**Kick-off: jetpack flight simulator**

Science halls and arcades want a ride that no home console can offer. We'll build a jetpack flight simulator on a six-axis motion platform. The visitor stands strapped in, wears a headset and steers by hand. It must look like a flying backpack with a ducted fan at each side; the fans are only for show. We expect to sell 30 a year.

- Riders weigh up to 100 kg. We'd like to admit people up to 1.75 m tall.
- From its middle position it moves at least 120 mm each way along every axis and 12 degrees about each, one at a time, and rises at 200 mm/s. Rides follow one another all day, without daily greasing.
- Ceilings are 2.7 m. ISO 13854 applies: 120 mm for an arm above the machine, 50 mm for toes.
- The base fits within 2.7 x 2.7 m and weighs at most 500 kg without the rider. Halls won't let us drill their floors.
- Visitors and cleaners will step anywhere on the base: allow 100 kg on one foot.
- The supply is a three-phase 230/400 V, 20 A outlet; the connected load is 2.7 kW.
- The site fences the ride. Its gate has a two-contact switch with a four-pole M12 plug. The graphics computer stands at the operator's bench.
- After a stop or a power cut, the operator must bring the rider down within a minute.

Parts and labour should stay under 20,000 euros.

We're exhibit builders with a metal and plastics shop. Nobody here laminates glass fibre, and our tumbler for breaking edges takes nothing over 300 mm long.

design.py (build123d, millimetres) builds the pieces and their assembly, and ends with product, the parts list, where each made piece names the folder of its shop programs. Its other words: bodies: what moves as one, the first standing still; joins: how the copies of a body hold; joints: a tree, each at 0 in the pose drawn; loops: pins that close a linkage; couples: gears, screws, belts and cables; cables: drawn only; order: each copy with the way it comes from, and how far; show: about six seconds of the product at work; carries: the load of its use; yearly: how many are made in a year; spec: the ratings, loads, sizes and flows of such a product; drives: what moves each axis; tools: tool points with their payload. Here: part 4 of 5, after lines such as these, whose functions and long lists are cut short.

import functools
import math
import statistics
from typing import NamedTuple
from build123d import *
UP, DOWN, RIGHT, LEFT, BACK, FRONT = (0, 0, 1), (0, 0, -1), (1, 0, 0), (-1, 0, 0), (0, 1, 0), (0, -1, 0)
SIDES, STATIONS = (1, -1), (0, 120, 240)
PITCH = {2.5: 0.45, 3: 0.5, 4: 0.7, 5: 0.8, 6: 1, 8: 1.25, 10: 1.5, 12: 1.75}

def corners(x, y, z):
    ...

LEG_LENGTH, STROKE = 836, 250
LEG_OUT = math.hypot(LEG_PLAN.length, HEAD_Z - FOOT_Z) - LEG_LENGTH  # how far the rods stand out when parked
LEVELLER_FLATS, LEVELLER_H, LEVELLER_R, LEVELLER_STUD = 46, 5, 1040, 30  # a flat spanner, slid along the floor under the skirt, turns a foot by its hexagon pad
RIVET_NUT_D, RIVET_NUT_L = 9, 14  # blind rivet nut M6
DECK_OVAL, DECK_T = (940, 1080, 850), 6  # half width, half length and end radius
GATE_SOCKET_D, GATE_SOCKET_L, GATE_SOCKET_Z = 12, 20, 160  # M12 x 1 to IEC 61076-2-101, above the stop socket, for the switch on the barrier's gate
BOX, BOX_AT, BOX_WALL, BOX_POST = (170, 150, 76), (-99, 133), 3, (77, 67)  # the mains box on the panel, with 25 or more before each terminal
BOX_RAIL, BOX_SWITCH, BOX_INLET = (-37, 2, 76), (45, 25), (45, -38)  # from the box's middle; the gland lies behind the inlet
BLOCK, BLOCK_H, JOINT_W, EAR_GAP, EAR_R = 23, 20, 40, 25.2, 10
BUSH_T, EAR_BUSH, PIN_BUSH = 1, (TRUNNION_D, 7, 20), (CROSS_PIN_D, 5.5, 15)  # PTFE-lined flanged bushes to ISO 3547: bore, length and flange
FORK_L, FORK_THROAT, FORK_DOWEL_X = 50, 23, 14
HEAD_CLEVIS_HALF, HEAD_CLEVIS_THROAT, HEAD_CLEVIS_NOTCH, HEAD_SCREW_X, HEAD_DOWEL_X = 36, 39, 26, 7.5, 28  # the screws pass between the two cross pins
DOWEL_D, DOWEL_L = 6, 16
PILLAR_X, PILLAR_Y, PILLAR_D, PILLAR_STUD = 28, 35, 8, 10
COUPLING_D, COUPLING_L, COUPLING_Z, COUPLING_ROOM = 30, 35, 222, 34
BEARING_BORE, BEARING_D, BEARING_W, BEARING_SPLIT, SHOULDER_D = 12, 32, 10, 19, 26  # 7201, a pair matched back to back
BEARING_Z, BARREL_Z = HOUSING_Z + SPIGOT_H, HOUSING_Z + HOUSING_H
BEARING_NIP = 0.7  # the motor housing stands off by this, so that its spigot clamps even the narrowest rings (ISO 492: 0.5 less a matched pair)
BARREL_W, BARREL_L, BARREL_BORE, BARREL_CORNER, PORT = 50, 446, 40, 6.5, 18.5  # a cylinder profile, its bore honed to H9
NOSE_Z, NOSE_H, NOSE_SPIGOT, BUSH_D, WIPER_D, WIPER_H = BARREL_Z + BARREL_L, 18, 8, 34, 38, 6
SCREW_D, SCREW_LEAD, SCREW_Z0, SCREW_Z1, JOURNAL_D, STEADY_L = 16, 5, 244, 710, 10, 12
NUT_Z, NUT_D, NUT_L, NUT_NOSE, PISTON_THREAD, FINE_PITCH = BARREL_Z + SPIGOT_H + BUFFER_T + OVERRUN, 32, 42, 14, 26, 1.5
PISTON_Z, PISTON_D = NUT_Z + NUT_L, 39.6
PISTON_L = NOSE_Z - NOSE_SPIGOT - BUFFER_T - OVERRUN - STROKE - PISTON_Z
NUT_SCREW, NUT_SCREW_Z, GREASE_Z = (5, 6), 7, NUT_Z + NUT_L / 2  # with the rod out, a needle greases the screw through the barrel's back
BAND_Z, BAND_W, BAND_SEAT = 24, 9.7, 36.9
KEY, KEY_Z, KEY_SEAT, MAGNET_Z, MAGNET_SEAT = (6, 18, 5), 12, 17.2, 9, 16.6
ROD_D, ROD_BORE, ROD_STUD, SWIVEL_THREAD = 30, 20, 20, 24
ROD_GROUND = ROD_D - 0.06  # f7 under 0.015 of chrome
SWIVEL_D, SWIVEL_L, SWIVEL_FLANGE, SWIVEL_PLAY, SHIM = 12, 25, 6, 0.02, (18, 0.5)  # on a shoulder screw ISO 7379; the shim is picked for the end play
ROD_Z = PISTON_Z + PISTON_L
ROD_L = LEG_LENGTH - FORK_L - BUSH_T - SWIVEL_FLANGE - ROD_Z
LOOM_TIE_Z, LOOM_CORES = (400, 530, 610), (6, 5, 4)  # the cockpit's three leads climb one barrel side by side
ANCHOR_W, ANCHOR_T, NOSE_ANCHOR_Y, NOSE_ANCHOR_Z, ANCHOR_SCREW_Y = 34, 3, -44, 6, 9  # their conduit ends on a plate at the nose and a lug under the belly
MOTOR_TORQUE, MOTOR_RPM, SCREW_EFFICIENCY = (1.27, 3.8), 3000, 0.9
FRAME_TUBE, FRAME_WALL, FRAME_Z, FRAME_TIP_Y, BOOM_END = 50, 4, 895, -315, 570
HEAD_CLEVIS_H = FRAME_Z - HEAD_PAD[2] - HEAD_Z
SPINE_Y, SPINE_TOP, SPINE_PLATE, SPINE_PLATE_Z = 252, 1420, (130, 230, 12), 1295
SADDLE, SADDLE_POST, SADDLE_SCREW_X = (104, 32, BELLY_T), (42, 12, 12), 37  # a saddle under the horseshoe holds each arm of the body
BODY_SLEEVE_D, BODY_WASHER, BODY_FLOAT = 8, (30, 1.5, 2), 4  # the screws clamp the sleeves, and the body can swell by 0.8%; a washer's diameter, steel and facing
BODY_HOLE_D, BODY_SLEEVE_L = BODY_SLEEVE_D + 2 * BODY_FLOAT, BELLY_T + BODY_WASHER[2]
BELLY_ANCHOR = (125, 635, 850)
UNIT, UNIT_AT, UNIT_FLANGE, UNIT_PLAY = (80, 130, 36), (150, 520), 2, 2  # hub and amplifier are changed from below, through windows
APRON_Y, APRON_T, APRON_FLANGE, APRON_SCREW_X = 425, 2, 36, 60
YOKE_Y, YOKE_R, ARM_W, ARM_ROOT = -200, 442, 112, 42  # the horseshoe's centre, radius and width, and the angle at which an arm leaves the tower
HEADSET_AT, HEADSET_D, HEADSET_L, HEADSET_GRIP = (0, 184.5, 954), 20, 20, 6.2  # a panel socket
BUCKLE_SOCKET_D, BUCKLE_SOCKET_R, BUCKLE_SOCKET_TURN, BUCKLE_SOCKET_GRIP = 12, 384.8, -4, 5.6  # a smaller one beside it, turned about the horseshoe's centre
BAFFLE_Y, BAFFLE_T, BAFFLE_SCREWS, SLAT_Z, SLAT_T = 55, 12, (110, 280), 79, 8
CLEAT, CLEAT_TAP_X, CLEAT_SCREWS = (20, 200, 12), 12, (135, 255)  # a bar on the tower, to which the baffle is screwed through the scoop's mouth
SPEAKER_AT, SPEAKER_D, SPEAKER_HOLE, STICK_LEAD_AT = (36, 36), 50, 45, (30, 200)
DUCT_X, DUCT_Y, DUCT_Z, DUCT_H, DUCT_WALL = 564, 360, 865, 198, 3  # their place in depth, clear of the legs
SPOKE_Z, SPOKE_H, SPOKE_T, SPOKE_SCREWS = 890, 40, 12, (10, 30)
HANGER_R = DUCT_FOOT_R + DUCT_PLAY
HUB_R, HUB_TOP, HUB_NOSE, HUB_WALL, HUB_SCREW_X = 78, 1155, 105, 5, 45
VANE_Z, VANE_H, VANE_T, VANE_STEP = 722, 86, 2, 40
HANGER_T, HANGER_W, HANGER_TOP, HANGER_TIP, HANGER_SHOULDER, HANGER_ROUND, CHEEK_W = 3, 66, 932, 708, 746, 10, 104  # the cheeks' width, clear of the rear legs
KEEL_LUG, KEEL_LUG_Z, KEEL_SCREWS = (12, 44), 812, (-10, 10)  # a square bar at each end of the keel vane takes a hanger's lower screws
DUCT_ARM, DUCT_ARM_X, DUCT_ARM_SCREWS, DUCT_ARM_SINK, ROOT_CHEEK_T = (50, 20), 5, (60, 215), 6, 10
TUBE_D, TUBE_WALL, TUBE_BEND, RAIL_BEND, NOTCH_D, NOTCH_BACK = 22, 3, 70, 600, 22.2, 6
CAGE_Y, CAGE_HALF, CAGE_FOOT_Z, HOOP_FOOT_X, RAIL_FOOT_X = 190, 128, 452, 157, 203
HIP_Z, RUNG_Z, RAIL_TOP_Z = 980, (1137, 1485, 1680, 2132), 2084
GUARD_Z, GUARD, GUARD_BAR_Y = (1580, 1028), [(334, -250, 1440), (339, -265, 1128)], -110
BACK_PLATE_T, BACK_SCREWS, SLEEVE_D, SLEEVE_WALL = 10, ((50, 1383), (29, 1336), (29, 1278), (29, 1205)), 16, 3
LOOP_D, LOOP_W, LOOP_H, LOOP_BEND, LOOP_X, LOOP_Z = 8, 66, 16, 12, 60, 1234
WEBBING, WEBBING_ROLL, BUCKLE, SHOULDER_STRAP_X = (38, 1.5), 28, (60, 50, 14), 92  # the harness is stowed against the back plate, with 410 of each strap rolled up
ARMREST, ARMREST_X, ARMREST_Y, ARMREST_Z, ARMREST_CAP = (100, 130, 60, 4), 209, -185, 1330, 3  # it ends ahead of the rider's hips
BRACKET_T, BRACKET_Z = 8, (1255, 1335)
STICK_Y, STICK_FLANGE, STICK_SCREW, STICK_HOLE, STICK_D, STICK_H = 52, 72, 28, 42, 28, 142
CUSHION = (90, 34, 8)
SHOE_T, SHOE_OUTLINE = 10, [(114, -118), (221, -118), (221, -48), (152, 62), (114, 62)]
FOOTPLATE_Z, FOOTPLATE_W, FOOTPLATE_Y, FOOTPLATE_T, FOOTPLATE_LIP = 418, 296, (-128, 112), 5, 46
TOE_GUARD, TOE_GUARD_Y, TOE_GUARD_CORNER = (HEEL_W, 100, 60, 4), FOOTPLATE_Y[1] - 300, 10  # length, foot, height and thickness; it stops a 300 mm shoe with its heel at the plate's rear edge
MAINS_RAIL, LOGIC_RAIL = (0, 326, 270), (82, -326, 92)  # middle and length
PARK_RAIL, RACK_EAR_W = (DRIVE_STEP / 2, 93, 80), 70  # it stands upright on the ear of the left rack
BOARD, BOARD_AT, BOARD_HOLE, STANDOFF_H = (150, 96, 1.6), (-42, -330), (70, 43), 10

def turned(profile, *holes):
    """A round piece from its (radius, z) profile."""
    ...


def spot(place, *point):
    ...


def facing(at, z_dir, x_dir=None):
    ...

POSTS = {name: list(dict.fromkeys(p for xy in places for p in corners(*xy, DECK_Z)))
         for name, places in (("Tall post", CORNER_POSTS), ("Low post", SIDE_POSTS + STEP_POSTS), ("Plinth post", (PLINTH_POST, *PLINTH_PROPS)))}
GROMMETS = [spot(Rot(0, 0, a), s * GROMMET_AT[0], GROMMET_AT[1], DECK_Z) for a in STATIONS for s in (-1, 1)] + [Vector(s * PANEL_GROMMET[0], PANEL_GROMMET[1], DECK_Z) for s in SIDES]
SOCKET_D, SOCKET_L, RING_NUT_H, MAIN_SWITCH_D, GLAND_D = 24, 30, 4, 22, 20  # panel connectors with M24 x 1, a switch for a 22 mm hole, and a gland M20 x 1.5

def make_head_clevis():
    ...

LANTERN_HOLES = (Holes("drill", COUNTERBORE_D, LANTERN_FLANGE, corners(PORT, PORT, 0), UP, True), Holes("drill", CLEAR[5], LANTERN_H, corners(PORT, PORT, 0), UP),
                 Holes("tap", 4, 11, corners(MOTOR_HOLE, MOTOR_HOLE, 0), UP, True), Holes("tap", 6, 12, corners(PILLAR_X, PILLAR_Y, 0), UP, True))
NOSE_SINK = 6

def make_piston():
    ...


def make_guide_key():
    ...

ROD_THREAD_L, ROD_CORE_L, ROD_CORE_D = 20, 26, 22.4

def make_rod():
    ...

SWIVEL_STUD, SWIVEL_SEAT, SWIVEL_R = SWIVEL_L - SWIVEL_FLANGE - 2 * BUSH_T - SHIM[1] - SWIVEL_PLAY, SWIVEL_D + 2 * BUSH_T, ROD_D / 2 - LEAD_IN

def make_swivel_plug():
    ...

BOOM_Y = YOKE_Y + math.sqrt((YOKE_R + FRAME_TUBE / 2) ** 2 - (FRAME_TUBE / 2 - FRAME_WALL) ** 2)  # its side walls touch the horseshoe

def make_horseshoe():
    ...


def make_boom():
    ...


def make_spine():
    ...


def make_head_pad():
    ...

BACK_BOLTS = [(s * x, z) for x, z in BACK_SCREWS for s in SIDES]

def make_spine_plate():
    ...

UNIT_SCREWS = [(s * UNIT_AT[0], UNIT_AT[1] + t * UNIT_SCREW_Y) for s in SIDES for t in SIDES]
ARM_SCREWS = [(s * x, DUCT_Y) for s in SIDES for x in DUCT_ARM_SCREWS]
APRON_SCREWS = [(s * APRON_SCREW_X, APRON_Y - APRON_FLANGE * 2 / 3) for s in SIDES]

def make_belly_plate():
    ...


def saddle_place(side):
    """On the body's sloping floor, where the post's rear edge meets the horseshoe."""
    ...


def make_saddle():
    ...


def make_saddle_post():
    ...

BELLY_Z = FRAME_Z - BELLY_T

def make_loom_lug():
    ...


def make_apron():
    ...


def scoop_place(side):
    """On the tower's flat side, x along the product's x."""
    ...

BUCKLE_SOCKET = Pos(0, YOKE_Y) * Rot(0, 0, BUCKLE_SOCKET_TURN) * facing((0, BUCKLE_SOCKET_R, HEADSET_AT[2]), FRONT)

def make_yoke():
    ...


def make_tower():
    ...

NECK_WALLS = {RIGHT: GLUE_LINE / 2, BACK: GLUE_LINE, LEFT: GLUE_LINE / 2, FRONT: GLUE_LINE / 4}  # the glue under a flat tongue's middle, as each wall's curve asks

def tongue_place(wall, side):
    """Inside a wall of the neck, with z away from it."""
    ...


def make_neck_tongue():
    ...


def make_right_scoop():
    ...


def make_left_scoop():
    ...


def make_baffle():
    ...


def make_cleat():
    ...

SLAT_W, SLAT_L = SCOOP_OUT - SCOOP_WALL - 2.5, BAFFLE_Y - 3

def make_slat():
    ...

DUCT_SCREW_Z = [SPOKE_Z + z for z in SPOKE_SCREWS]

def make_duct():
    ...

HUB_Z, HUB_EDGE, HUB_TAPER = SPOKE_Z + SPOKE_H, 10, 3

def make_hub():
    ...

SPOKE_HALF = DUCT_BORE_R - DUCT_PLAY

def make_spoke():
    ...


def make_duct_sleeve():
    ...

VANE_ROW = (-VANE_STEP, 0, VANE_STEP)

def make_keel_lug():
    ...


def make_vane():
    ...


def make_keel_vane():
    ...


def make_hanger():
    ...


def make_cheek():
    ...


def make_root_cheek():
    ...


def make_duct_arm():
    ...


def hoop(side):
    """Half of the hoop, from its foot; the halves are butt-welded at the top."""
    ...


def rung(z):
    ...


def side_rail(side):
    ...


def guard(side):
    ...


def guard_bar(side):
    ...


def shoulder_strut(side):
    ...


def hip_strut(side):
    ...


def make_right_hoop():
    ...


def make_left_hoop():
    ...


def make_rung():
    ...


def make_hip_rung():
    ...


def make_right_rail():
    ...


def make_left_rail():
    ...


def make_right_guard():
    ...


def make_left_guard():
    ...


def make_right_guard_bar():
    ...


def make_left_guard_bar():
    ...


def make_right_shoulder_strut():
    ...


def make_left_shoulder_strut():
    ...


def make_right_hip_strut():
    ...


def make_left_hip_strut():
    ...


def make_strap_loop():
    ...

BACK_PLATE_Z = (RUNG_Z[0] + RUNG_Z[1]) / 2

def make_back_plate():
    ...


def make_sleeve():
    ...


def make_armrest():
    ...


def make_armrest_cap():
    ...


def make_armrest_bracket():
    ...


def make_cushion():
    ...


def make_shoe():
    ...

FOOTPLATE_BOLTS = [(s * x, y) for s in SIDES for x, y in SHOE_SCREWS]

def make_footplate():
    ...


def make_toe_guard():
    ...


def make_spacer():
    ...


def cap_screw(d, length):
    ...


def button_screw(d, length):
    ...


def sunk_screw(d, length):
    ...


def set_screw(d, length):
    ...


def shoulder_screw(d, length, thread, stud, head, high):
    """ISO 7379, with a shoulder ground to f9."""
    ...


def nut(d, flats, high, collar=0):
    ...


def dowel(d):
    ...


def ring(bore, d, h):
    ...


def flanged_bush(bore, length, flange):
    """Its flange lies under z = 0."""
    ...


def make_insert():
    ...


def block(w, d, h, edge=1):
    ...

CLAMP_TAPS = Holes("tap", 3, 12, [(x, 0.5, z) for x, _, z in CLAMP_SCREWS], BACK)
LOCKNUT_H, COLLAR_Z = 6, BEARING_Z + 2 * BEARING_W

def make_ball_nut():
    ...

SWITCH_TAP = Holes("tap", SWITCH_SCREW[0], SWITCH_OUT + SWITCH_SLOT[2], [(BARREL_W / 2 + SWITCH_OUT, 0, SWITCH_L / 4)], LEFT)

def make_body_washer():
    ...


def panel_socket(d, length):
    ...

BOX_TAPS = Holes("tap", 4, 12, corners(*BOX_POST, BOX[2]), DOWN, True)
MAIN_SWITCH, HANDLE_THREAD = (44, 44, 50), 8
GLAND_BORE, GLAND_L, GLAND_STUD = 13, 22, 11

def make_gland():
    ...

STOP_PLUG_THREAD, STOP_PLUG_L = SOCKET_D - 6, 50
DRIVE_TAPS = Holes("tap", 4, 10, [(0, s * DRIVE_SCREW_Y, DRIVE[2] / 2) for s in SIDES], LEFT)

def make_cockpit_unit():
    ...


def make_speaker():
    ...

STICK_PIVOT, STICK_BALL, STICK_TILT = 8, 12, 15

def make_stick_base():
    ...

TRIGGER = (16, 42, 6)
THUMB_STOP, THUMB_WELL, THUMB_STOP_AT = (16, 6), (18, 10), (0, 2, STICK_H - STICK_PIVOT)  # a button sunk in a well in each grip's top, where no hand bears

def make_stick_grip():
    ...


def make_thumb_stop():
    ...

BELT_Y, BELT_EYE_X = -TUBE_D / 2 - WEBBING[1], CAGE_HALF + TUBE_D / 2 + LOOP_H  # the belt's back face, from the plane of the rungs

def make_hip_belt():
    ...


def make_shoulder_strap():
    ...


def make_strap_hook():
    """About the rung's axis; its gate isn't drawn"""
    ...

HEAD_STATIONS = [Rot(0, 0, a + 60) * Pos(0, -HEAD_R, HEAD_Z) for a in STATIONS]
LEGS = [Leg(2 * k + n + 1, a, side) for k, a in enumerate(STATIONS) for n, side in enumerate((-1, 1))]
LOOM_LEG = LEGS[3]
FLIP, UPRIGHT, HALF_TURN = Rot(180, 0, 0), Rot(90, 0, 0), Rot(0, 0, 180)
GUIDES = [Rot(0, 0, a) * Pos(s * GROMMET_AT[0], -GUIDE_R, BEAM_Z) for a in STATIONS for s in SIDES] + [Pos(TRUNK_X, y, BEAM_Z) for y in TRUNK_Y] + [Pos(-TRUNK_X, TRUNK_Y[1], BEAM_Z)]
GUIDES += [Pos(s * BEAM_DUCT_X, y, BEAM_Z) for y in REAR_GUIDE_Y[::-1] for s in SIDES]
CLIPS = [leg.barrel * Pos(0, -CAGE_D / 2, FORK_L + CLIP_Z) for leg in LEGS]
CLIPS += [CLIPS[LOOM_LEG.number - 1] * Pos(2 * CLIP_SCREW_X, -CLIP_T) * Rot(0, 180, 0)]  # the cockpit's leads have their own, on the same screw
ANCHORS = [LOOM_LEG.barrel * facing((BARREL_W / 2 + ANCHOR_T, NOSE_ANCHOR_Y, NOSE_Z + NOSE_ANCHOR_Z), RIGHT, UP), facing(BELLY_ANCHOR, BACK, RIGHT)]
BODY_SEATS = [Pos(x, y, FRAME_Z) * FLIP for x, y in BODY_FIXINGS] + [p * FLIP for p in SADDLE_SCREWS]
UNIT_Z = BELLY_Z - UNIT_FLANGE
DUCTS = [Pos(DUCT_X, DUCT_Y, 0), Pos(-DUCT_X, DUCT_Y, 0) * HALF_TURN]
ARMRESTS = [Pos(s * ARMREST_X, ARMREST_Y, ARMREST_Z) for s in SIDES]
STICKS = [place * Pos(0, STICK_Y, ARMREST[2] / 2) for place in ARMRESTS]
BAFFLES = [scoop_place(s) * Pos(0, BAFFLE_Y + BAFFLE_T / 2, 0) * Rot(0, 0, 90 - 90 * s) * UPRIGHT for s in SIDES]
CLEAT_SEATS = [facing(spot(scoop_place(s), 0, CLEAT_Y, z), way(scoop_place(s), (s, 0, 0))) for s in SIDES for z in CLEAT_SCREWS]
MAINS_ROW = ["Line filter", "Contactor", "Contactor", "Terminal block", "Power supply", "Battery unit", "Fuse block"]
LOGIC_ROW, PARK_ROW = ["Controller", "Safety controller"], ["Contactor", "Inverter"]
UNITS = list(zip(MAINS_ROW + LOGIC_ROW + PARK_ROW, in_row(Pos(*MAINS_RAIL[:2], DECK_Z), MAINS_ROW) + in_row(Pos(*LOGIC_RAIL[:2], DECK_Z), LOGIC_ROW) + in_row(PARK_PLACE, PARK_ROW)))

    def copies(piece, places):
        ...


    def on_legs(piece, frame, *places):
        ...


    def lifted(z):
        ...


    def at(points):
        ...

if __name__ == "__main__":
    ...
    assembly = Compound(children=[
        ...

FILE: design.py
        *copies(button_screw(4, 8), [ANCHORS[0] * Pos(0, NOSE_ANCHOR_Y + s * ANCHOR_SCREW_Y) for s in SIDES]),  # Loom plate screw
        ANCHORS[1] * Pos(0, BELLY_ANCHOR[2] - BELLY_Z, -ANCHOR_T) * make_loom_lug(),  # Loom lug-1
        *copies(make_gland(), ANCHORS),  # Conduit gland
        *copies(nut(GLAND_D, 24, RING_NUT_H), [p * lifted(-ANCHOR_T) * FLIP for p in ANCHORS]),  # Conduit nut
        *on_legs(ring(ROD_D, BUSH_D, NOSE_SPIGOT + NOSE_H - WIPER_H), "barrel", lifted(NOSE_Z - NOSE_SPIGOT)),  # Rod bush
        *on_legs(ring(ROD_GROUND, WIPER_D, WIPER_H), "barrel", lifted(NOSE_Z + NOSE_H - WIPER_H)),  # Wiper
        *on_legs(cap_screw(5, 25), "barrel", *at(corners(PORT, PORT, NOSE_Z + NOSE_H - NOSE_SINK))),  # Nose screw
        *on_legs(make_ball_nut(), "rod", lifted(NUT_Z)),  # Ball nut
        *on_legs(make_piston(), "rod", lifted(PISTON_Z)),  # Piston
        *on_legs(set_screw(*NUT_SCREW), "rod", facing((0, PISTON_THREAD / 2 + NUT_SCREW[1], PISTON_Z + NUT_SCREW_Z), BACK)),  # Piston screw
        *on_legs(ring(BAND_SEAT, BARREL_BORE - 0.1, BAND_W), "rod", lifted(PISTON_Z + BAND_Z)),  # Guide band
        *on_legs(make_guide_key(), "rod", Pos(0, -KEY_SEAT, PISTON_Z + KEY_Z) * UPRIGHT),  # Guide key
        *copies(turned([(0, 0), (3, 0), (3, 3), (0, 3)]), [leg.outer * facing((MAGNET_SEAT, 0, LEG_OUT + PISTON_Z + MAGNET_Z), RIGHT) for leg in LEGS]),  # Magnet
        *on_legs(make_rod(), "rod", lifted(ROD_Z)),  # Rod
        *on_legs(make_swivel_plug(), "rod", lifted(ROD_Z + ROD_L)),  # Swivel plug
        *on_legs(flanged_bush(*EAR_BUSH), "rod", lifted(ROD_Z + ROD_L + SWIVEL_FLANGE) * FLIP, lifted(ROD_Z + ROD_L - SWIVEL_STUD)),  # Swivel bush
        *on_legs(ring(SWIVEL_D, *SHIM), "head_fork", lifted(FORK_L + SWIVEL_L - SHIM[1])),  # Swivel shim
        *on_legs(shoulder_screw(SWIVEL_D, SWIVEL_L, 10, 16, 18, 8), "head_fork", lifted(FORK_L + SWIVEL_L)),  # Swivel screw
        *copies(make_head_clevis(), HEAD_STATIONS),  # Head clevis
        *copies(dowel(DOWEL_D), [h * Pos(s * HEAD_DOWEL_X, 0, HEAD_CLEVIS_H - DOWEL_L / 2) for h in HEAD_STATIONS for s in SIDES]),  # Head dowel
        *copies(cap_screw(8, 35), [h * Pos(s * HEAD_SCREW_X, 0, HEAD_CLEVIS_THROAT) * FLIP for h in HEAD_STATIONS for s in SIDES]),  # Head clevis screw
        *copies(make_head_pad(), [h * lifted(HEAD_CLEVIS_H) for h in HEAD_STATIONS]),  # Head pad
        Pos(0, YOKE_Y, FRAME_Z + FRAME_TUBE / 2) * make_horseshoe(),  # Horseshoe-1
        Pos(0, BOOM_Y, FRAME_Z + FRAME_TUBE / 2) * Rot(0, 0, 90) * make_boom(),  # Boom-1
        *copies(make_saddle_post(), [saddle_place(s) * lifted(SADDLE_POST[2] / 2) for s in SIDES]),  # Saddle post
        *copies(make_saddle(), [saddle_place(s) * lifted(-SADDLE[2]) for s in SIDES]),  # Saddle
        Pos(0, SPINE_Y + FRAME_TUBE / 2, FRAME_Z + FRAME_TUBE) * Rot(0, -90, 0) * make_spine(),  # Spine-1
        Pos(0, SPINE_Y, SPINE_PLATE_Z) * UPRIGHT * make_spine_plate(),  # Spine plate-1
        lifted(BELLY_Z) * make_belly_plate(),  # Belly plate-1
        Pos(0, APRON_Y, BELLY_Z) * make_apron(),  # Apron-1
        *copies(button_screw(5, 8), [Pos(x, y, BELLY_Z - APRON_T) * FLIP for x, y in APRON_SCREWS]),  # Apron screw
        Pos(*UNIT_AT, UNIT_Z) * make_cockpit_unit(),  # Cockpit hub-1
        Pos(-UNIT_AT[0], UNIT_AT[1], UNIT_Z) * make_cockpit_unit(),  # Amplifier-1
        *copies(button_screw(4, 8), [Pos(x, y, UNIT_Z) * FLIP for x, y in UNIT_SCREWS]),  # Unit screw
        Location() * make_yoke(),  # Yoke-1
        Location() * make_tower(),  # Tower-1
        *copies(make_neck_tongue(), [tongue_place(wall, s) for wall in NECK_WALLS for s in SIDES]),  # Neck tongue
        *copies(make_insert(), BODY_SEATS + CLEAT_SEATS),  # Body insert
        *copies(ring(5.3, BODY_SLEEVE_D, BODY_SLEEVE_L), BODY_SEATS),  # Body sleeve
        *copies(make_body_washer(), [p * lifted(BODY_SLEEVE_L) for p in BODY_SEATS]),  # Body washer
        *copies(button_screw(5, 16), [p * lifted(BODY_SLEEVE_L + BODY_WASHER[1]) for p in BODY_SEATS]),  # Body screw
        Pos(*HEADSET_AT) * UPRIGHT * panel_socket(HEADSET_D, HEADSET_L),  # Headset socket-1
        Pos(*HEADSET_AT) * Pos(0, HEADSET_GRIP, 0) * Rot(-90, 0, 0) * nut(HEADSET_D, 24, RING_NUT_H),  # Headset nut-1
        BUCKLE_SOCKET * panel_socket(BUCKLE_SOCKET_D, HEADSET_L),  # Buckle socket-1
        BUCKLE_SOCKET * lifted(-BUCKLE_SOCKET_GRIP) * FLIP * nut(BUCKLE_SOCKET_D, 15, RING_NUT_H),  # Buckle socket nut-1
        scoop_place(1) * make_right_scoop(),  # Right scoop-1
        scoop_place(-1) * make_left_scoop(),  # Left scoop-1

        *copies(make_baffle(), BAFFLES),  # Baffle
        *copies(make_cleat(), [Pos(0, (BAFFLE_T + CLEAT[2]) / 2, 0) * b * Pos(CLEAT[0] / 2, 0, 0) for b in BAFFLES]),  # Cleat
        *copies(button_screw(5, 25), [p * lifted(CLEAT[0]) for p in CLEAT_SEATS]),  # Cleat screw
        *copies(button_screw(4, 20), [scoop_place(s) * Pos(s * CLEAT_TAP_X, BAFFLE_Y, z) * UPRIGHT for s in SIDES for z in BAFFLE_SCREWS]),  # Baffle screw
        *copies(make_slat(), [scoop_place(s) * Pos(s * (SLAT_W / 2 + 2), BAFFLE_Y - SLAT_L / 2, SLAT_Z - SLAT_T / 2) for s in SIDES]),  # Slat
        *copies(make_speaker(), [scoop_place(s) * Pos(s * SPEAKER_AT[0], BAFFLE_Y, SPEAKER_AT[1]) * UPRIGHT for s in SIDES]),  # Speaker
        *copies(make_duct_arm(), [Pos(0, DUCT_Y, BELLY_Z - DUCT_ARM[1] / 2) * turn for turn in (Location(), HALF_TURN)]),  # Duct arm
        *copies(cap_screw(6, 20), [Pos(x, y, BELLY_Z - DUCT_ARM[1] + DUCT_ARM_SINK) * FLIP for x, y in ARM_SCREWS]),  # Duct arm screw
        *copies(make_root_cheek(), [d * Rot(0, 0, -90) * Pos(0, -HANGER_R, VANE_Z) * UPRIGHT for d in DUCTS]),  # Root cheek
        *copies(make_cheek(), [d * Rot(0, 0, 90) * Pos(0, -HANGER_R, VANE_Z) * UPRIGHT for d in DUCTS]),  # Cheek
        *copies(make_hanger(), [d * Rot(0, 0, a) * Pos(0, -HANGER_R, VANE_Z) * UPRIGHT for d in DUCTS for a in (0, 180)]),  # Hanger
        *copies(make_vane(), [d * Pos(0, y - VANE_T / 2, VANE_Z + VANE_H / 2) * Rot(-90, 0, 0) for d in DUCTS for y in VANE_ROW]),  # Vane
        *copies(make_keel_vane(), [d * Rot(0, 0, 90) * Pos(0, VANE_T / 2, VANE_Z + VANE_H / 2) * UPRIGHT for d in DUCTS]),  # Keel vane
        *copies(make_keel_lug(), [d * Rot(0, 0, a) * Pos(0, KEEL_LUG[0] / 2 - HANGER_R, KEEL_LUG_Z) for d in DUCTS for a in (0, 180)]),  # Keel lug
        *copies(button_screw(6, 12), [d * Rot(0, 0, a) * facing((0, -HANGER_R - HANGER_T, KEEL_LUG_Z + z), FRONT) for d in DUCTS for a in (0, 180) for z in KEEL_SCREWS]),  # Hanger screw
        *copies(make_duct(), [d * lifted(DUCT_Z) for d in DUCTS]),  # Duct
        *copies(make_spoke(), [d * lifted(SPOKE_Z + SPOKE_H / 2) * turn for d in DUCTS for turn in (UPRIGHT, Rot(0, 0, 90) * Rot(-90, 0, 0))]),  # Spoke
        *copies(make_duct_sleeve(), [d * Rot(0, 0, a) * facing((SPOKE_HALF, 0, z), RIGHT) for d in DUCTS for a in (0, 90, 180, 270) for z in DUCT_SCREW_Z]),  # Duct sleeve
        *copies(button_screw(6, 40), [d * Rot(0, 0, a) * facing((HANGER_R + HANGER_T, 0, z), RIGHT) for d in DUCTS for a in (-90, 0, 90) for z in DUCT_SCREW_Z]),  # Duct screw
        *copies(button_screw(6, 45), [d * facing((-HANGER_R - ROOT_CHEEK_T, 0, z), LEFT) for d in DUCTS for z in DUCT_SCREW_Z]),  # Root screw
        *copies(make_hub(), [d * lifted(HUB_Z) for d in DUCTS]),  # Hub
        *copies(make_insert(), [d * Pos(s * HUB_SCREW_X, 0, HUB_Z) * FLIP for d in DUCTS for s in SIDES]),  # Hub insert
        *copies(cap_screw(5, 45), [d * Pos(s * HUB_SCREW_X, 0, SPOKE_Z) * FLIP for d in DUCTS for s in SIDES]),  # Hub screw
        hoop(1)[1] * make_right_hoop(),  # Right hoop-1
        hoop(-1)[1] * make_left_hoop(),  # Left hoop-1
        *copies(make_rung(), [rung(z)[1] for z in RUNG_Z]),  # Rung
        rung(HIP_Z)[1] * make_hip_rung(),  # Hip rung-1
        side_rail(1)[1] * make_right_rail(),  # Right rail-1
        side_rail(-1)[1] * make_left_rail(),  # Left rail-1
        shoulder_strut(1)[1] * make_right_shoulder_strut(),  # Right shoulder strut-1
        shoulder_strut(-1)[1] * make_left_shoulder_strut(),  # Left shoulder strut-1
        hip_strut(1)[1] * make_right_hip_strut(),  # Right hip strut-1
        hip_strut(-1)[1] * make_left_hip_strut(),  # Left hip strut-1
        guard(1)[1] * make_right_guard(),  # Right guard-1
        guard(-1)[1] * make_left_guard(),  # Left guard-1
        guard_bar(1)[1] * make_right_guard_bar(),  # Right guard bar-1
        guard_bar(-1)[1] * make_left_guard_bar(),  # Left guard bar-1
        *copies(make_strap_loop(), [Pos(s * LOOP_X, CAGE_Y, RUNG_Z[2] + TUBE_D / 2) for s in SIDES] + [Pos(s * (CAGE_HALF + TUBE_D / 2), CAGE_Y, LOOP_Z) * Rot(0, 90 * s, 0) for s in SIDES]),  # Strap loop
        Pos(0, CAGE_Y + BACK_PLATE_T / 2, BACK_PLATE_Z) * UPRIGHT * make_back_plate(),  # Back plate-1
        *copies(make_sleeve(), [Pos(x, SPINE_Y - SPINE_PLATE[2], z) * UPRIGHT for x, z in BACK_BOLTS]),  # Sleeve
        *copies(sunk_screw(8, 65), [Pos(x, CAGE_Y - BACK_PLATE_T / 2, z) * UPRIGHT for x, z in BACK_BOLTS]),  # Cage screw
        *copies(make_hip_belt(), [Pos(0, CAGE_Y, LOOP_Z) * Rot(0, a, 0) for a in (0, 180)]),  # Hip belt
        Pos(0, CAGE_Y + BELT_Y + BUCKLE[2] / 2, LOOP_Z) * UPRIGHT * block(*BUCKLE, 3),  # Buckle-1
        *copies(make_shoulder_strap(), [Pos(s * SHOULDER_STRAP_X, CAGE_Y + BELT_Y, LOOP_Z + WEBBING[0] / 2) for s in SIDES]),  # Shoulder strap
        *copies(make_strap_hook(), [Pos(s * SHOULDER_STRAP_X, CAGE_Y, RUNG_Z[1]) for s in SIDES]),  # Strap hook
        *copies(make_armrest_bracket(), [Rot(0, 0, 90 - 90 * s) * Pos(ARMREST_X + ARMREST[0] / 2, s * GUARD_BAR_Y + BRACKET_T / 2, ARMREST_Z) * UPRIGHT for s in SIDES]),  # Armrest bracket
        *copies(make_armrest(), [a * Rot(0, 0, 90) for a in ARMRESTS]),  # Armrest
        *copies(make_armrest_cap(), [a * UPRIGHT for a in ARMRESTS]),  # Armrest cap
        *copies(make_cushion(), [a * Pos(0, ARMREST[1] - CUSHION[1] / 2 - 4, ARMREST[2] / 2) for a in ARMRESTS]),  # Cushion
        *copies(make_stick_base(), STICKS),  # Stick base
        *copies(make_stick_grip(), [s * lifted(STICK_PIVOT) for s in STICKS]),  # Stick grip
        *copies(block(*TRIGGER), [s * Pos(0, -STICK_D / 2 - 2, STICK_H - 2 - TRIGGER[1] / 2) * UPRIGHT for s in STICKS]),  # Trigger
        *copies(make_thumb_stop(), [s * lifted(STICK_PIVOT - THUMB_WELL[1]) * Pos(*THUMB_STOP_AT) for s in STICKS]),  # Thumb stop
        *copies(button_screw(4, 8), [s * p for s in STICKS for p in at(corners(STICK_SCREW, STICK_SCREW, 4))]),  # Stick screw
        *copies(make_shoe(), [lifted(CAGE_FOOT_Z - SHOE_T), lifted(CAGE_FOOT_Z) * Rot(0, 180, 0)]),  # Shoe
        *copies(make_spacer(), [Pos(x, y, FOOTPLATE_Z) for x, y in FOOTPLATE_BOLTS]),  # Spacer
        lifted(FOOTPLATE_Z) * make_footplate(),  # Footplate-1
        Pos(0, TOE_GUARD_Y, FOOTPLATE_Z) * HALF_TURN * make_toe_guard(),  # Toe guard-1
        *copies(cap_screw(10, 55), [Pos(x, y, CAGE_FOOT_Z) for x, y in FOOTPLATE_BOLTS]),  # Footplate screw
        *copies(nut(10, 16, 8.4, 11.4), [Pos(x, y, FOOTPLATE_Z - FOOTPLATE_T) * FLIP for x, y in FOOTPLATE_BOLTS]),  # Footplate nut
    ])


# ================================================================ The product: pieces

def every(name, last, first=1):
    return [f"{name}-{k}" for k in range(first, last + 1)]


def made(name, material, finish, *threads, **more):
    return {name: {"folder": name.lower().replace(" ", "_"), "material": material, "finish": finish, **({"threads": list(threads)} if threads else {}), **more}}


def bought(name, sold_as, finish=None, grams=None, *threads, **more):
    return {name: {"bought": sold_as, **{k: v for k, v in (("finish", finish), ("grams", grams), ("threads", list(threads))) if v}, **more}}


def thread(male, d, z0, z1, pitch=None):
    return {"male": male, "d": d, "pitch": pitch or PITCH[d], "from": [0, 0, z0], "to": [0, 0, z1]}


def taps(h):
    return [{"male": False, "d": h.d, "pitch": PITCH[h.d], "from": list(p), "to": list(Vector(p) + Vector(h.along) * h.depth)} for p in h.places]


S235, S355, C45, ALU, BRONZE, GALVANISED = "mild steel S235", "structural steel S355", "steel C45", "aluminium 6061-T6", "phosphor bronze", "galvanised steel DX51D"
BLACK, MATT, GLOSS, PALE, DARK = "#121214 paint", "#1d1d20 plastic", "#0e0e10 paint", "#d3d5da paint", "blackened steel"
ANODISED, UNIT_GREY = "#18181a anodised aluminium", "#9a9da2 plastic"
MOTOR = "AC servo motor 230 V 400 W 3000 rpm, 60 mm flange, 24 V holding brake, battery-less multi-turn absolute safety encoder"
BALL_SCREW, BEARING = "ball screw 16 x 5 with cylindrical nut, lightly preloaded by oversize balls, ends machined", "angular contact ball bearing 7201 B-2RS 12 x 32 x 10, matched for light preload (DB)"
JOYSTICK = "two-axis Hall joystick 5 V with trigger and recessed push button (2 NC), spring centred"
HARNESS = "four-point harness of 38 mm webbing, 15 kN, with snap hooks and a buckle switch 24 V (2 NO)"
STOP_STATION = "pendant 24 V with emergency stop button (2 NC), reset button and spring-return key switch"
PIECES = {}
for entry in [
    *[made(n, S235, BLACK) for n in ("Short beam", "Long beam", "Short outrigger", "Long outrigger", "Foot boss", "Foot pad", "Right deck", "Left deck")],
    *[made(n, ALU, "aluminium") for n in (*POSTS, "Plinth plate", "Cleat")], *[made(f"{n} tread", "plywood", "plywood") for n in ("Right corner", "Left corner", "Side", "Step")],
    *[made(n, "ABS", MATT) for n in ("Right corner", "Left corner", "Side segment", "Front step", "Rear step")], made("Plinth", "ABS V0", MATT),
    made("Socket panel", GALVANISED, "zinc steel"), made("Drive rack", GALVANISED, "zinc steel"), made("Brake board", "FR4", "green plastic"),
    made("Foot clevis", C45, DARK), made("Head clevis", C45, DARK), made("Fork", C45, "nickel"), made("Cross block", C45, DARK), made("Trunnion", "stainless steel 420", "stainless steel"),
    made("Foot plate", ALU, ANODISED), made("Pillar", "stainless steel 303", "stainless steel", thread(True, 6, -PILLAR_STUD, -2 * PITCH[6])),
    made("Motor housing", ALU, ANODISED, *taps(LANTERN_HOLES[3])), made("Window cover", "brass C260", "brass"), made("Bearing housing", ALU, ANODISED),
    made("Barrel", "aluminium 6063-T6", ANODISED), made("Nose cap", ALU, ANODISED), made("Lower buffer", "rubber NBR", "black rubber"), made("Upper buffer", "rubber NBR", "black rubber"),
    made("Piston", "aluminium 7075-T6", "aluminium", thread(False, PISTON_THREAD, 0, PISTON_L, FINE_PITCH)), made("Guide key", BRONZE, "bronze"), made("Screw steady", "acetal (POM)", "white plastic"),
    made("Rod", C45, "chrome", thread(True, PISTON_THREAD, -ROD_STUD, -2 * FINE_PITCH, FINE_PITCH), thread(False, SWIVEL_THREAD, ROD_L, ROD_L - ROD_THREAD_L, FINE_PITCH)),
    made("Swivel plug", "stainless steel 303", "stainless steel", thread(True, SWIVEL_THREAD, -SWIVEL_STUD, -2 * FINE_PITCH, FINE_PITCH)),
    *[made(n, S355, BLACK) for n in ("Horseshoe", "Boom", "Spine", "Head pad", "Spine plate", "Saddle", "Rung", "Hip rung", "Strap loop", "Back plate")],
    made("Yoke", "PA6", PALE), made("Tower", "PA6", PALE), made("Right scoop", "ABS", PALE), made("Left scoop", "ABS", PALE), made("Baffle", "ABS", "#77797f plastic"), made("Slat", "ABS", PALE),
    made("Duct", "PA6", GLOSS), made("Hub", "PA6", "#38393c paint"), made("Spoke", ALU, ANODISED), made("Duct sleeve", ALU, "aluminium"), made("Cushion", "foam", "black rubber"),
    *[made(n, S235, BLACK) for n in ("Belly plate", "Apron", "Duct arm", "Root cheek", "Cheek", "Hanger", "Vane", "Keel vane", "Keel lug", "Sleeve",
                                     "Armrest bracket", "Armrest", "Armrest cap", "Shoe", "Spacer", "Footplate", "Toe guard")],
    *[made(f"{hand} {n}", S355, BLACK) for hand in ("Right", "Left") for n in ("hoop", "rail", "shoulder strut", "hip strut", "guard", "guard bar")],
    *[made(n, S235, BLACK) for n in ("Lifting lug", "Main tray", "Rear tray", "Saddle post", "Loom lug", "Loom plate")], made("Neck tongue", ALU, "aluminium"),
    *[bought(n, size, DARK) for n, size in (
        ("Deck screw", "ISO7380 M6x20"), ("Plinth screw", "ISO10642 M6x20"), ("Post screw", "ISO10642 M6x16"), ("Earth screw", "ISO7380 M5x8"), ("Rack screw", "ISO7380 M5x8"), ("Drive screw", "ISO7380 M4x10"), ("Board screw", "ISO7380 M3x6"),
        ("Foot clevis screw", "ISO4762 M10x30"), ("Fork screw", "ISO4762 M10x30"), ("Pillar screw", "ISO4762 M5x25"), ("Motor screw", "ISO4762 M4x16"), ("Cover screw", "ISO7380 M3x6"), ("Coupling screw", "ISO4762 M3x12"), ("Switch screw", "ISO4026 M2.5x6"),
        ("Barrel screw", "ISO4762 M5x80"), ("Nose screw", "ISO4762 M5x25"), ("Head clevis screw", "ISO4762 M8x35"), ("Apron screw", "ISO7380 M5x8"), ("Unit screw", "ISO7380 M4x8"), ("Clip screw", "ISO7380 M4x8"),
        ("Body screw", "ISO7380 M5x16"), ("Baffle screw", "ISO7380 M4x20"), ("Cleat screw", "ISO7380 M5x25"), ("Duct arm screw", "ISO4762 M6x20"), ("Duct screw", "ISO7380 M6x40"), ("Hub screw", "ISO4762 M5x45"),
        ("Cage screw", "ISO10642 M8x65"), ("Stick screw", "ISO7380 M4x8"), ("Footplate screw", "ISO4762 M10x55"), ("Root screw", "ISO7380 M6x45"),
        ("Fan screw", "ISO7380 M4x40"), ("Grease plug", "ISO7380 M5x6"), ("Piston screw", "ISO4026 M5x6"), ("Box screw", "ISO7380 M5x8"), ("Lid screw", "ISO7380 M4x12"),
        ("Hanger screw", "ISO7380 M6x12"), ("Tread screw", "ISO10642 M6x30"), ("Skirt screw", "TAPPING 3.5x25"), ("Park rail screw", "ISO7380 M5x12"), ("Loom plate screw", "ISO7380 M4x8"))],
    *[bought(n, size) for n, size in (("Foot dowel", "ISO2338 6x16"), ("Head dowel", "ISO2338 6x16"), ("Fork dowel", "ISO2338 5x16"), ("Pin nut", "ISO7040 M6"), ("Footplate nut", "ISO7040 M10"),
                                      ("Fan nut", "ISO10511 M4"), ("Park rail nut", "ISO7040 M5"), ("Steady clip", "DIN6799 8"), ("Magnet", "MAGNET 6x3"), ("Body insert", "INSERT M5x5"), ("Hub insert", "INSERT M5x5"))],
    bought("Cross pin", "shoulder screw ISO 7379 8 x 40, M6", "steel", 20, thread(True, 6, -JOINT_W, -JOINT_W - 11), material="alloy steel 42CrMo4"),
    bought("Swivel screw", "shoulder screw ISO 7379 12 x 25, M10", DARK, 45, thread(True, 10, -SWIVEL_L, -SWIVEL_L - 16), material="alloy steel 42CrMo4"),
    bought("Locknut", "all-metal self-locking thin nut M12 x 1", "steel", 8, thread(False, BEARING_BORE, 0, LOCKNUT_H, 1), material=C45),
    bought("Rivet nut", "knurled blind rivet nut M6, flush head", "zinc steel", 4, thread(False, 6, 4, RIVET_NUT_L), material=S235),
    bought("Levelling foot", "levelling foot M12 x 30 with hexagon pad 46 and locking patch, 10 kN", "zinc steel", 100, thread(True, 12, LEVELLER_H, LEVELLER_H + LEVELLER_STUD), material=S235),
    bought("Standoff", "male-female standoff M3 x 10", "brass", 2, thread(True, 3, 0, -DECK_T), thread(False, 3, STANDOFF_H, STANDOFF_H - 7), material="brass C360"),
    bought("Breather", "sintered breather M5", "nickel", 3, thread(True, 5, 0, -5), material="brass C360"),
    bought("Grommet", "rubber grommet 36 / 26", "black rubber", 6, material="rubber"), bought("Cable guide", "self-adhesive cable clamp 26 mm, releasable", "white plastic", 3, material="PA6"),
    *[bought(n, f"cable tie 4.8 x {length}", "black plastic", 1.5, material="PA6", flexible=True) for n, length in (("Leg tie", 250), ("Loom tie", 300), ("Stick tie", 160))],
    bought("Conduit gland", "conduit gland M20 x 1.5 with cable grip, for corrugated conduit 16", "black plastic", 12, thread(True, GLAND_D, 0, -GLAND_STUD, 1.5), material="PA6"),
    bought("Conduit nut", "gland locknut M20 x 1.5, black", "black plastic", 2, thread(False, GLAND_D, 0, RING_NUT_H, 1.5), material="PA6"),
    bought("Body sleeve", "spacer sleeve 8 x 5.3 x 8", "zinc steel", 2, material=S235), bought("Body washer", "washer 30 x 5.5 x 1.5, faced with 3 mm of EPDM sponge", DARK, 9, material=S235),
    bought("Beam grommet", "rubber grommet 24 / 19", "black rubber", 3, material="rubber"), bought("Cable clip", "cable clamp (P-clip) 14 mm, M4", "black plastic", 2, material="PA6"),
    bought("Earth lug", "earth ring lug M5, 2.5 mm2, bent up", "tin", 1, material="copper"), bought("Earth washer", "serrated lock washer DIN 6798 A 5.3", "zinc steel", 0.3, material="spring steel"),
    bought("Motor stator", MOTOR, "#202023 paint", 1520), bought("Motor rotor", MOTOR, "steel", 180), bought("Motor plug", MOTOR, "#e8e4d8 plastic", 8),
    bought("Coupling", "clamping disc coupling 30 x 35, bores 14 and 10, 6 N m", "aluminium", 45, *taps(CLAMP_TAPS), material=ALU),
    bought("Ball screw", BALL_SCREW, "steel", 640, thread(True, BEARING_BORE, COUPLING_Z + COUPLING_L + 2, BEARING_Z + BEARING_NIP, 1), material="bearing steel 100Cr6"),
    bought("Ball nut", BALL_SCREW, "steel", 200, thread(True, PISTON_THREAD, NUT_L, NUT_L + NUT_NOSE, FINE_PITCH), material="bearing steel 100Cr6"),
    bought("Bearing outer ring", BEARING, "steel", 26), bought("Bearing inner ring", BEARING, "steel", 11),
    bought("Rod bush", "wrapped PTFE-lined bush 30 x 34 x 20", "bronze", 32, material=BRONZE), bought("Wiper", "steel-cased rod wiper 30 x 38 x 6", "black rubber", 4, material="rubber NBR"),
    bought("Guide band", "PTFE guide tape 9.7 x 1.5, cut to length", "#6b5a45 plastic", 4, material="PTFE", flexible=True),
    *[bought(n, f"wrapped PTFE-lined flanged bush {bore:g} x {bore + 2 * BUSH_T:g} x {length:g}", "bronze", grams, material=BRONZE) for n, (bore, length, _), grams in (
        ("Ear bush", EAR_BUSH, 3), ("Pin bush", PIN_BUSH, 2), ("Swivel bush", EAR_BUSH, 3))],
    bought("Swivel shim", "shim washer DIN 988 12 x 18 x 0.5", "steel", 0.5, material="spring steel"),
    bought("Stroke switch", "magnetic cylinder switch 24 V, 2-wire, normally closed, for a dovetail slot", "black plastic", 3, *taps(SWITCH_TAP)),
    bought("Servo drive", "AC servo drive 230 V 400 W, 2.8 A rated, 8.5 A peak, 24 V logic supply, EtherCAT with safe position (FSoE), STO, dynamic brake, braking resistor", UNIT_GREY, 800, *taps(DRIVE_TAPS)),
    *[bought(n, f"DIN rail 35 x 7.5, {rail[2]} long", "zinc steel", round(0.34 * rail[2]), material=S235) for n, rail in (("Mains rail", MAINS_RAIL), ("Logic rail", LOGIC_RAIL), ("Park rail", PARK_RAIL), ("Breaker rail", BOX_RAIL))],
    bought("Mains box", "polycarbonate enclosure 170 x 150 x 76, drilled to order", UNIT_GREY, 260, *taps(BOX_TAPS), material="PC V0"),
    bought("Box lid", "lid for enclosure 170 x 150, cut to order", UNIT_GREY, 60, material="PC V0"),
    bought("Main switch", "four-pole main switch 230/400 V 25 A, for a 22 mm hole", "black plastic", 130, thread(True, MAIN_SWITCH_D, 0, BOX_WALL + HANDLE_THREAD, 1)),
    bought("Switch handle", "padlockable rotary handle, M22 x 1", "red plastic", 25, thread(False, MAIN_SWITCH_D, 0, HANDLE_THREAD + 1, 1)),
    bought("Gland", "cable gland M20 x 1.5", UNIT_GREY, 10, thread(True, GLAND_D, 0, -GLAND_STUD, 1.5), material="PA6"),
    bought("Gland nut", "gland locknut M20 x 1.5", UNIT_GREY, 2, thread(False, GLAND_D, 0, RING_NUT_H, 1.5), material="PA6"),
    bought("Breaker", "four-pole circuit breaker 230/400 V 20 A with type B residual-current trip, DIN rail clip", "white plastic", 480),
    bought("Line filter", "low-leakage three-phase mains filter 230/400 V 20 A, DIN rail clip", "aluminium", 550), bought("Power supply", "power supply 230 V to 24 V 10 A 240 W, DIN rail clip", "aluminium", 650),
    bought("Battery unit", "DC UPS 24 V 10 A with 1.5 Ah LiFePO4 battery, protection board and thermistor, mains-fail contact and shut-down input, DIN rail clip", "aluminium", 750),
    bought("Contactor", "four-pole contactor 230/400 V 25 A with mirror contact, coil 24 V, DIN rail clip", "white plastic", 230),
    bought("Terminal block", "distribution terminal block 3 L, N, PE 32 A, DIN rail clip", UNIT_GREY, 120), bought("Controller", "six-axis EtherCAT motion controller 24 V 8 W, DIN rail clip", UNIT_GREY, 350),
    bought("Safety controller", "safety controller 24 V with six-axis motion monitoring (FSoE), 24 inputs, 6 timed two-channel outputs of 2 A, DIN rail clip", "yellow plastic", 300),
    bought("Inverter", "sine inverter 24 V to 230 V 200 W with enable input, DIN rail clip", "aluminium", 600),
    bought("Fuse block", "four-way fuse terminal block 24 V with 0 V terminals, fuses 5 x 20 of 0.5, 4, 6.3 and 8 A, DIN rail clip", UNIT_GREY, 70),
    *[bought(n, sold_as, finish, 25, thread(True, SOCKET_D, 0, -SOCKET_L, 1), *more) for n, sold_as, finish, *more in (
        ("Mains inlet", "locking five-pole mains inlet 230/400 V 20 A, M24 x 1", "red plastic"), ("Network socket", "RJ45 panel socket, M24 x 1", "black plastic"),
        ("Video socket", "optical DisplayPort and USB panel socket, M24 x 1", "black plastic"), ("Stop socket", "8-pole panel socket 24 V, M24 x 1", "black plastic", thread(False, STOP_PLUG_THREAD, 3, -6, 1)))],
    bought("Stop plug", "8-pole screw plug 24 V, M18 x 1", "black plastic", 30, thread(True, STOP_PLUG_THREAD, 0, -8, 1)), bought("Socket nut", "ring nut M24 x 1", "nickel", 6, thread(False, SOCKET_D, 0, RING_NUT_H, 1)),
    bought("Gate socket", "4-pole panel socket 24 V, M12 x 1", "nickel", 8, thread(True, GATE_SOCKET_D, 0, -GATE_SOCKET_L, 1)),
    bought("Gate socket nut", "ring nut M12 x 1", "nickel", 2, thread(False, GATE_SOCKET_D, 0, RING_NUT_H, 1)),
    bought("Pendant", STOP_STATION, "yellow plastic", 300), bought("Stop button", STOP_STATION, "red plastic", 40),
    bought("Fan", "axial fan 24 V 2.4 W, 80 x 80 x 25, 70 m3/h", "black plastic", 90), bought("Fan guard", "wire finger guard 80 mm", DARK, 20, material=S235),
    bought("Headset socket", "USB-C panel socket 5 V with DisplayPort, M20 x 1", "black plastic", 10, thread(True, HEADSET_D, 0, -HEADSET_L, 1)),
    bought("Headset nut", "ring nut M20 x 1", "black plastic", 1, thread(False, HEADSET_D, 0, RING_NUT_H, 1)),
    bought("Buckle socket", "4-pole panel socket 24 V, M12 x 1", "nickel", 8, thread(True, BUCKLE_SOCKET_D, 0, -HEADSET_L, 1)),
    bought("Buckle socket nut", "ring nut M12 x 1", "nickel", 2, thread(False, BUCKLE_SOCKET_D, 0, RING_NUT_H, 1)),
    *[bought(n, HARNESS, "#141416 plastic", 30, material="fabric") for n in ("Hip belt", "Shoulder strap")], bought("Buckle", HARNESS, "black plastic", 130), bought("Strap hook", HARNESS, DARK, 28),
    bought("Amplifier", "class D stereo amplifier 24 V 2 x 15 W", "aluminium", 300), bought("Cockpit hub", "headset link box 24 V 30 W: optical DisplayPort and USB in; USB-C, USB and audio out", "aluminium", 250),
    bought("Speaker", "full-range loudspeaker 50 mm 8 ohm 15 W", "black plastic", 110),
    bought("Stick base", JOYSTICK, "black plastic", 220), bought("Stick grip", JOYSTICK, "black plastic", 130), bought("Trigger", JOYSTICK, "#c8202c plastic", 5), bought("Thumb stop", JOYSTICK, "#c8202c plastic", 5),
]:
    PIECES |= entry

# ================================================================ The product: what is joined, and what moves

def deck_under(point):
    return "Right deck-1" if Vector(point).X > 0 else "Left deck-1"


SIDE_NAMES = (("Right", 1), ("Left", 2))
BASE_WELDMENT = [*every("Short beam", 3), *every("Long beam", 3), *every("Short outrigger", 3), *every("Long outrigger", 3), *every("Foot boss", 6), *every("Foot pad", 3),
                 *every("Lifting lug", 4), "Main tray-1", *every("Rear tray", 2)]
HARNESS_PARTS = [*every("Hip belt", 2), *every("Shoulder strap", 2), *every("Strap hook", 2), "Buckle-1"]
CAGE_TUBES = [f"{hand} {n}-1" for n in ("hoop", "rail", "shoulder strut", "hip strut", "guard", "guard bar") for hand, _ in SIDE_NAMES]
PLATFORM = ["Horseshoe-1", "Boom-1", "Spine-1", "Spine plate-1", "Belly plate-1", "Apron-1", "Amplifier-1", "Cockpit hub-1", "Yoke-1", "Tower-1", "Headset socket-1", "Headset nut-1", "Right scoop-1", "Left scoop-1",
            "Hip rung-1", "Back plate-1", "Footplate-1", "Toe guard-1", "Loom lug-1", "Conduit gland-2", "Conduit nut-2", "Buckle socket-1", "Buckle socket nut-1", *CAGE_TUBES, *HARNESS_PARTS,
            *[copy for count, names in (
                (2, ("Saddle", "Saddle post", "Cleat", "Apron screw", "Baffle", "Slat", "Speaker", "Duct arm", "Root cheek", "Cheek", "Keel vane", "Duct", "Hub", "Armrest bracket", "Armrest", "Armrest cap", "Cushion", "Stick base", "Stick tie", "Shoe")),
                (3, ("Head clevis", "Head pad")), (6, ("Head dowel", "Head clevis screw", "Vane")), (8, ("Sleeve", "Cage screw", "Stick screw", "Body screw", "Body sleeve", "Body washer", "Neck tongue", "Hanger screw")),
                (12, ("Duct screw", "Body insert")), (16, ("Duct sleeve",)),
                (4, ("Unit screw", "Cleat screw", "Baffle screw", "Duct arm screw", "Root screw", "Hanger", "Keel lug", "Spoke", "Hub insert", "Hub screw", "Rung", "Strap loop", "Spacer", "Footplate screw", "Footplate nut")))
              for name in names for copy in every(name, count)]]
BODIES = {"base": BASE_WELDMENT, "platform": PLATFORM, **{f"{hand.lower()} stick": [f"Stick grip-{k}", f"Trigger-{k}", f"Thumb stop-{k}"] for hand, k in SIDE_NAMES}}

# Base and upper frame: MAG fillet welds; a foot boss is welded in its chamfers, through both walls, and dressed flush; the trays are stitched. Cage and vanes: TIG.
JOINS = [[f"Short beam-{k}", f"Long beam-{n}", "weld"] for k in (1, 2, 3) for n in (1, 2, 3) if n != k]
for k in (1, 2, 3):
    JOINS += [[a, b, "weld"] for a, b in ((f"Short outrigger-{k}", f"Short beam-{k}"), (f"Long outrigger-{k}", f"Long beam-{k}"), (f"Foot pad-{k}", f"Short beam-{k}"), (f"Foot boss-{k}", f"Short outrigger-{k}"),
                                          (f"Foot boss-{k + 3}", f"Long outrigger-{k}"), (f"Head pad-{k}", "Boom-1" if k == 2 else "Horseshoe-1"))]
    JOINS += [[f"Head dowel-{2 * k - n}", f"Head clevis-{k}", "press"] for n in (0, 1)]
JOINS += [[a, b, "weld"] for a, b in (
    *zip(every("Lifting lug", 4), ("Short outrigger-2", "Short outrigger-3", "Long outrigger-2", "Long outrigger-3")),
    *[("Main tray-1", n) for n in every("Short beam", 3) + every("Long beam", 3)], *[(n, to) for n in every("Rear tray", 2) for to in ("Long beam-1", "Long outrigger-1")],
    *zip(every("Saddle", 2), every("Saddle post", 2)), ("Loom lug-1", "Belly plate-1"), ("Toe guard-1", "Footplate-1"),
    *[(n, "Horseshoe-1") for n in every("Saddle post", 2)], ("Boom-1", "Horseshoe-1"), ("Spine-1", "Boom-1"), ("Spine-1", "Horseshoe-1"), ("Spine plate-1", "Spine-1"), ("Belly plate-1", "Horseshoe-1"), ("Belly plate-1", "Boom-1"),
    ("Right hoop-1", "Left hoop-1"), *[(n, "Rung-3") for n in every("Strap loop", 2)],
    *[(n, "Back plate-1") for n in (*every("Rung", 2), *every("Sleeve", 8))])]
JOINS += [["Plinth plate-1", "Plinth-1", "glue"]]  # an elastic adhesive, so that they lift off as one
UNIT_COPIES = (f"{name}-{[n for n, _ in UNITS[:k + 1]].count(name)}" for k, (name, _) in enumerate(UNITS))
MAINS_UNITS, LOGIC_UNITS, PARK_UNITS = [[next(UNIT_COPIES) for _ in row] for row in (MAINS_ROW, LOGIC_ROW, PARK_ROW)]
JOINS += [[n, f"{rail} rail-1", "clamp"] for rail, names in (("Mains", MAINS_UNITS), ("Logic", LOGIC_UNITS), ("Park", PARK_UNITS), ("Breaker", ["Breaker-1"])) for n in names]
JOINS += [[n, tray, "glue"] for n, tray in zip(every("Cable guide", len(GUIDES)), ["Main tray-1"] * (len(GUIDES) - 2) + every("Rear tray", 2))]

JOINS += [[f"Hip belt-{k}", f"Strap loop-{k + 2}", "tie"] for k in (1, 2)]
JOINS += [[f"Grommet-{k + 1}", deck_under(p), "snap"] for k, p in enumerate(GROMMETS)] + [[n, "Long beam-1", "snap"] for n in every("Beam grommet", 4)]
RIVETED = [f"Long beam-{k}" for k in (1, 2, 3) for _ in SIDES] + every("Long outrigger", 3, 2)
JOINS += [[f"Rivet nut-{k + 1}", n, "crimp"] for k, n in enumerate(RIVETED)]  # setting raises a bulge under the wall, which isn't drawn
JOINS += [["Tower-1", "Yoke-1", "weld"]]  # a hot-air weld, dressed flush and hidden by the paint
JOINS += [[n, shell, "glue"] for n in every("Neck tongue", 8) for shell in ("Yoke-1", "Tower-1")]
# The knurled inserts, here and in the hubs, are melted in
JOINS += [[n, "Yoke-1", "press"] for n in every("Body insert", 8)] + [[n, "Tower-1", "press"] for n in every("Body insert", 12, 9)]
for hand, k in SIDE_NAMES:
    half, rail, vanes, cheeks = f"{hand} hoop-1", f"{hand} rail-1", every("Vane", 3 * k, 3 * k - 2), (f"Root cheek-{k}", f"Cheek-{k}")
    JOINS += [[a, b, "weld"] for a, b in (
        *[(n, half) for n in (*every("Rung", 4), "Hip rung-1", "Back plate-1", f"Strap loop-{k + 2}", f"Shoe-{k}", rail)],
        (rail, f"Shoe-{k}"), *[(f"{hand} {n} strut-1", to) for n in ("shoulder", "hip") for to in (half, rail)], (f"{hand} guard-1", rail), (f"{hand} guard bar-1", f"{hand} guard-1"),
        (f"Armrest bracket-{k}", f"{hand} guard bar-1"), (f"Armrest-{k}", f"Armrest bracket-{k}"), (f"Armrest cap-{k}", f"Armrest-{k}"),
        *[(v, c) for v in vanes for c in cheeks], (vanes[1], f"Keel vane-{k}"), *[(lug, f"Keel vane-{k}") for lug in every("Keel lug", 2 * k, 2 * k - 1)], (f"Duct arm-{k}", cheeks[0]))]
    JOINS += [[f"{hand} scoop-1", f"Baffle-{k}", "glue"], [f"Slat-{k}", f"Baffle-{k}", "glue"], [f"Speaker-{k}", f"Baffle-{k}", "glue"], [f"Cushion-{k}", f"Armrest-{k}", "glue"]]
    JOINS += [[n, f"Hub-{k}", "press"] for n in every("Hub insert", 2 * k, 2 * k - 1)] + [[f"Stick tie-{k}", rail, "tie"]]

# Dowels, bushes and wipers are drawn at their fitted size: their makers' tolerances give the interference
# Every metric screw of the legs and the platform that has no locking nut takes thread locker, but only the threads that a leg's turning works on are listed as glued
# Each leg has its whole stroke, but the safety controller holds the six within SPREAD, which allows 140 mm or 15 degrees on any one axis. The platform then tilts 16 degrees at most,
#   and the legs pass a 300 mm shoe by 125 mm or more (ISO 13854: 120 for a foot) and the ducts' cradles by 65 mm. With any legs on their buffers, the cradles still clear by 10 mm
JOINTS, LOOPS, COUPLES, DRIVE_LIST = [], [], [], []
THRUST = [round(torque * 2 * math.pi * SCREW_EFFICIENCY / SCREW_LEAD * 1000, -1) for torque in MOTOR_TORQUE]
for leg in LEGS:
    n, own = leg.number, leg.own
    blocks, trunnions, forks, pins, nuts = (own(name, 2) for name in ("Cross block", "Trunnion", "Fork", "Cross pin", "Pin nut"))
    ear_bushes, pin_bushes = own("Ear bush", 4), own("Pin bush", 4)
    BODIES["platform"] += ear_bushes[2:]
    BODIES |= {
        f"foot cross {n}": [blocks[0], trunnions[0], *pin_bushes[:2]],
        f"barrel {n}": [forks[0], pins[0], nuts[0], *[c for each, names in (
            (1, ("Fork dowel", "Foot plate", "Fork screw", "Cable clip", "Clip screw", "Motor stator", "Motor housing", "Window cover", "Bearing housing", "Breather", "Lower buffer", "Barrel", "Grease plug", "Upper buffer", "Nose cap", "Rod bush", "Wiper")),
            (2, ("Motor plug", "Cover screw", "Bearing outer ring", "Stroke switch", "Switch screw", "Leg tie")), (4, ("Pillar", "Pillar screw", "Motor screw", "Barrel screw", "Nose screw"))) for name in names for c in own(name, each)]],
        f"screw {n}": [*own("Bearing inner ring", 2), *own("Coupling screw", 2), *[c for name in ("Motor rotor", "Coupling", "Locknut", "Ball screw", "Screw steady", "Steady clip") for c in own(name)]],
        f"rod {n}": [c for name in ("Ball nut", "Piston", "Piston screw", "Guide band", "Guide key", "Magnet", "Rod", "Swivel plug") for c in own(name)] + own("Swivel bush", 2),
        f"head fork {n}": [forks[1], pins[1], nuts[1], *own("Swivel screw"), *own("Swivel shim")],
        f"head cross {n}": [blocks[1], trunnions[1], *pin_bushes[2:]]}
    JOINS += [[f"{a}-{n}", f"{b}-{n}", how] for a, b, how in (
        ("Coupling", "Motor rotor", "clamp"), ("Coupling", "Ball screw", "clamp"), ("Lower buffer", "Bearing housing", "glue"), ("Upper buffer", "Nose cap", "glue"),
        ("Rod bush", "Nose cap", "press"), ("Wiper", "Nose cap", "press"), ("Guide key", "Piston", "glue"), ("Magnet", "Piston", "glue"))]
    JOINS += [[*own("Fork dowel"), forks[0], "press"], *[[bush, blocks[k // 2], "press"] for k, bush in enumerate(pin_bushes)], *[[bush, *own("Swivel plug"), "press"] for bush in own("Swivel bush", 2)]]
    JOINS += [[bush, f"Foot clevis-{n}" if k < 2 else f"Head clevis-{leg.head_station + 1}", "press"] for k, bush in enumerate(ear_bushes)]
    JOINS += [[*own("Rod"), *own(name), "glue"] for name in ("Piston", "Swivel plug")] + [[*own("Swivel screw"), forks[1], "glue"]]  # thread locker
    JOINS += [[d, f"Foot clevis-{n}", "press"] for d in own("Foot dowel", 2)] + [[tie, *own("Barrel"), "tie"] for tie in own("Leg tie", 2)]
    JOINTS += [{"name": f"{name} {n}", "type": kind, "on": on if on == "base" else f"{on} {n}", "moves": f"{moves} {n}", "at": list(point), "axis": list(axis), **more} for name, kind, on, moves, point, axis, more in (
        ("foot lean", "hinge", "base", "foot cross", leg.foot, leg.trunnions[0], {}),
        ("foot sway", "hinge", "foot cross", "barrel", leg.foot, leg.pins[0], {}),
        ("leg", "slide", "barrel", "rod", spot(leg.barrel, 0, 0, NOSE_Z), leg.axis, {"range": [-round(LEG_OUT, 1), STROKE - round(LEG_OUT, 1)]}),
        ("motor", "hinge", "barrel", "screw", spot(leg.barrel, 0, 0, BEARING_Z + BEARING_W), leg.axis, {}),
        ("swivel", "hinge", "rod", "head fork", spot(leg.head_fork, 0, 0, FORK_L + SWIVEL_L / 2), leg.axis, {}),
        ("head sway", "hinge", "head fork", "head cross", leg.head, leg.pins[1], {}))]
    if n == 1:
        JOINTS.append({"name": "head lean 1", "type": "hinge", "on": "head cross 1", "moves": "platform", "at": list(leg.head), "axis": list(leg.trunnions[1])})
    else:
        LOOPS += [{"between": [f"head cross {n}", "platform"], "at": list(leg.head + leg.trunnions[1] * (s * (JOINT_W + EAR_GAP) / 4)), "axis": list(leg.trunnions[1])} for s in SIDES]  # one in each ear
    COUPLES.append({"follows": f"motor {n}", "drive": f"leg {n}", "ratio": -360 / SCREW_LEAD, "between": [f"Ball screw-{n}", f"Ball nut-{n}"], "unit": True})
    DRIVE_LIST.append({"joint": f"leg {n}", "by": [f"Motor stator-{n}", f"Motor rotor-{n}"], "rated": THRUST[0], "peak": THRUST[1], "speed": MOTOR_RPM / 60 * SCREW_LEAD, "brake": True})
LOOM_TIES, LOOM_CLIP = every("Loom tie", len(LOOM_TIE_Z)), f"Cable clip-{len(CLIPS)}"
BODIES[f"barrel {LOOM_LEG.number}"] += [*LOOM_TIES, LOOM_CLIP, "Loom plate-1", *every("Loom plate screw", 2), "Conduit gland-1", "Conduit nut-1"]
JOINS += [[tie, *LOOM_LEG.own("Barrel"), "tie"] for tie in LOOM_TIES]
JOINTS += [{"name": f"{hand.lower()} stick", "type": "ball", "on": "platform", "moves": f"{hand.lower()} stick", "at": list(spot(STICKS[k - 1], 0, 0, STICK_PIVOT)), "axis": list(UP),
            "range": [-STICK_TILT, STICK_TILT], "holds_by": [f"Stick base-{k}", f"Stick grip-{k}"]} for hand, k in SIDE_NAMES]

# ================================================================ The product: order of assembly


def put(names, side=None, travel=0, **more):
    return {"put": [names] if isinstance(names, str) else list(names), **({"from": list(side), "travel": travel} if side is not None else {}), **more}


def each(names, side, travel):
    return [put(name, side, travel) for name in names]


def group(name, steps, side=None, travel=0, **more):
    """What is built aside, and then brought in."""
    return [{"group": name, "steps": steps}, put("@" + name, side, travel, **more)]
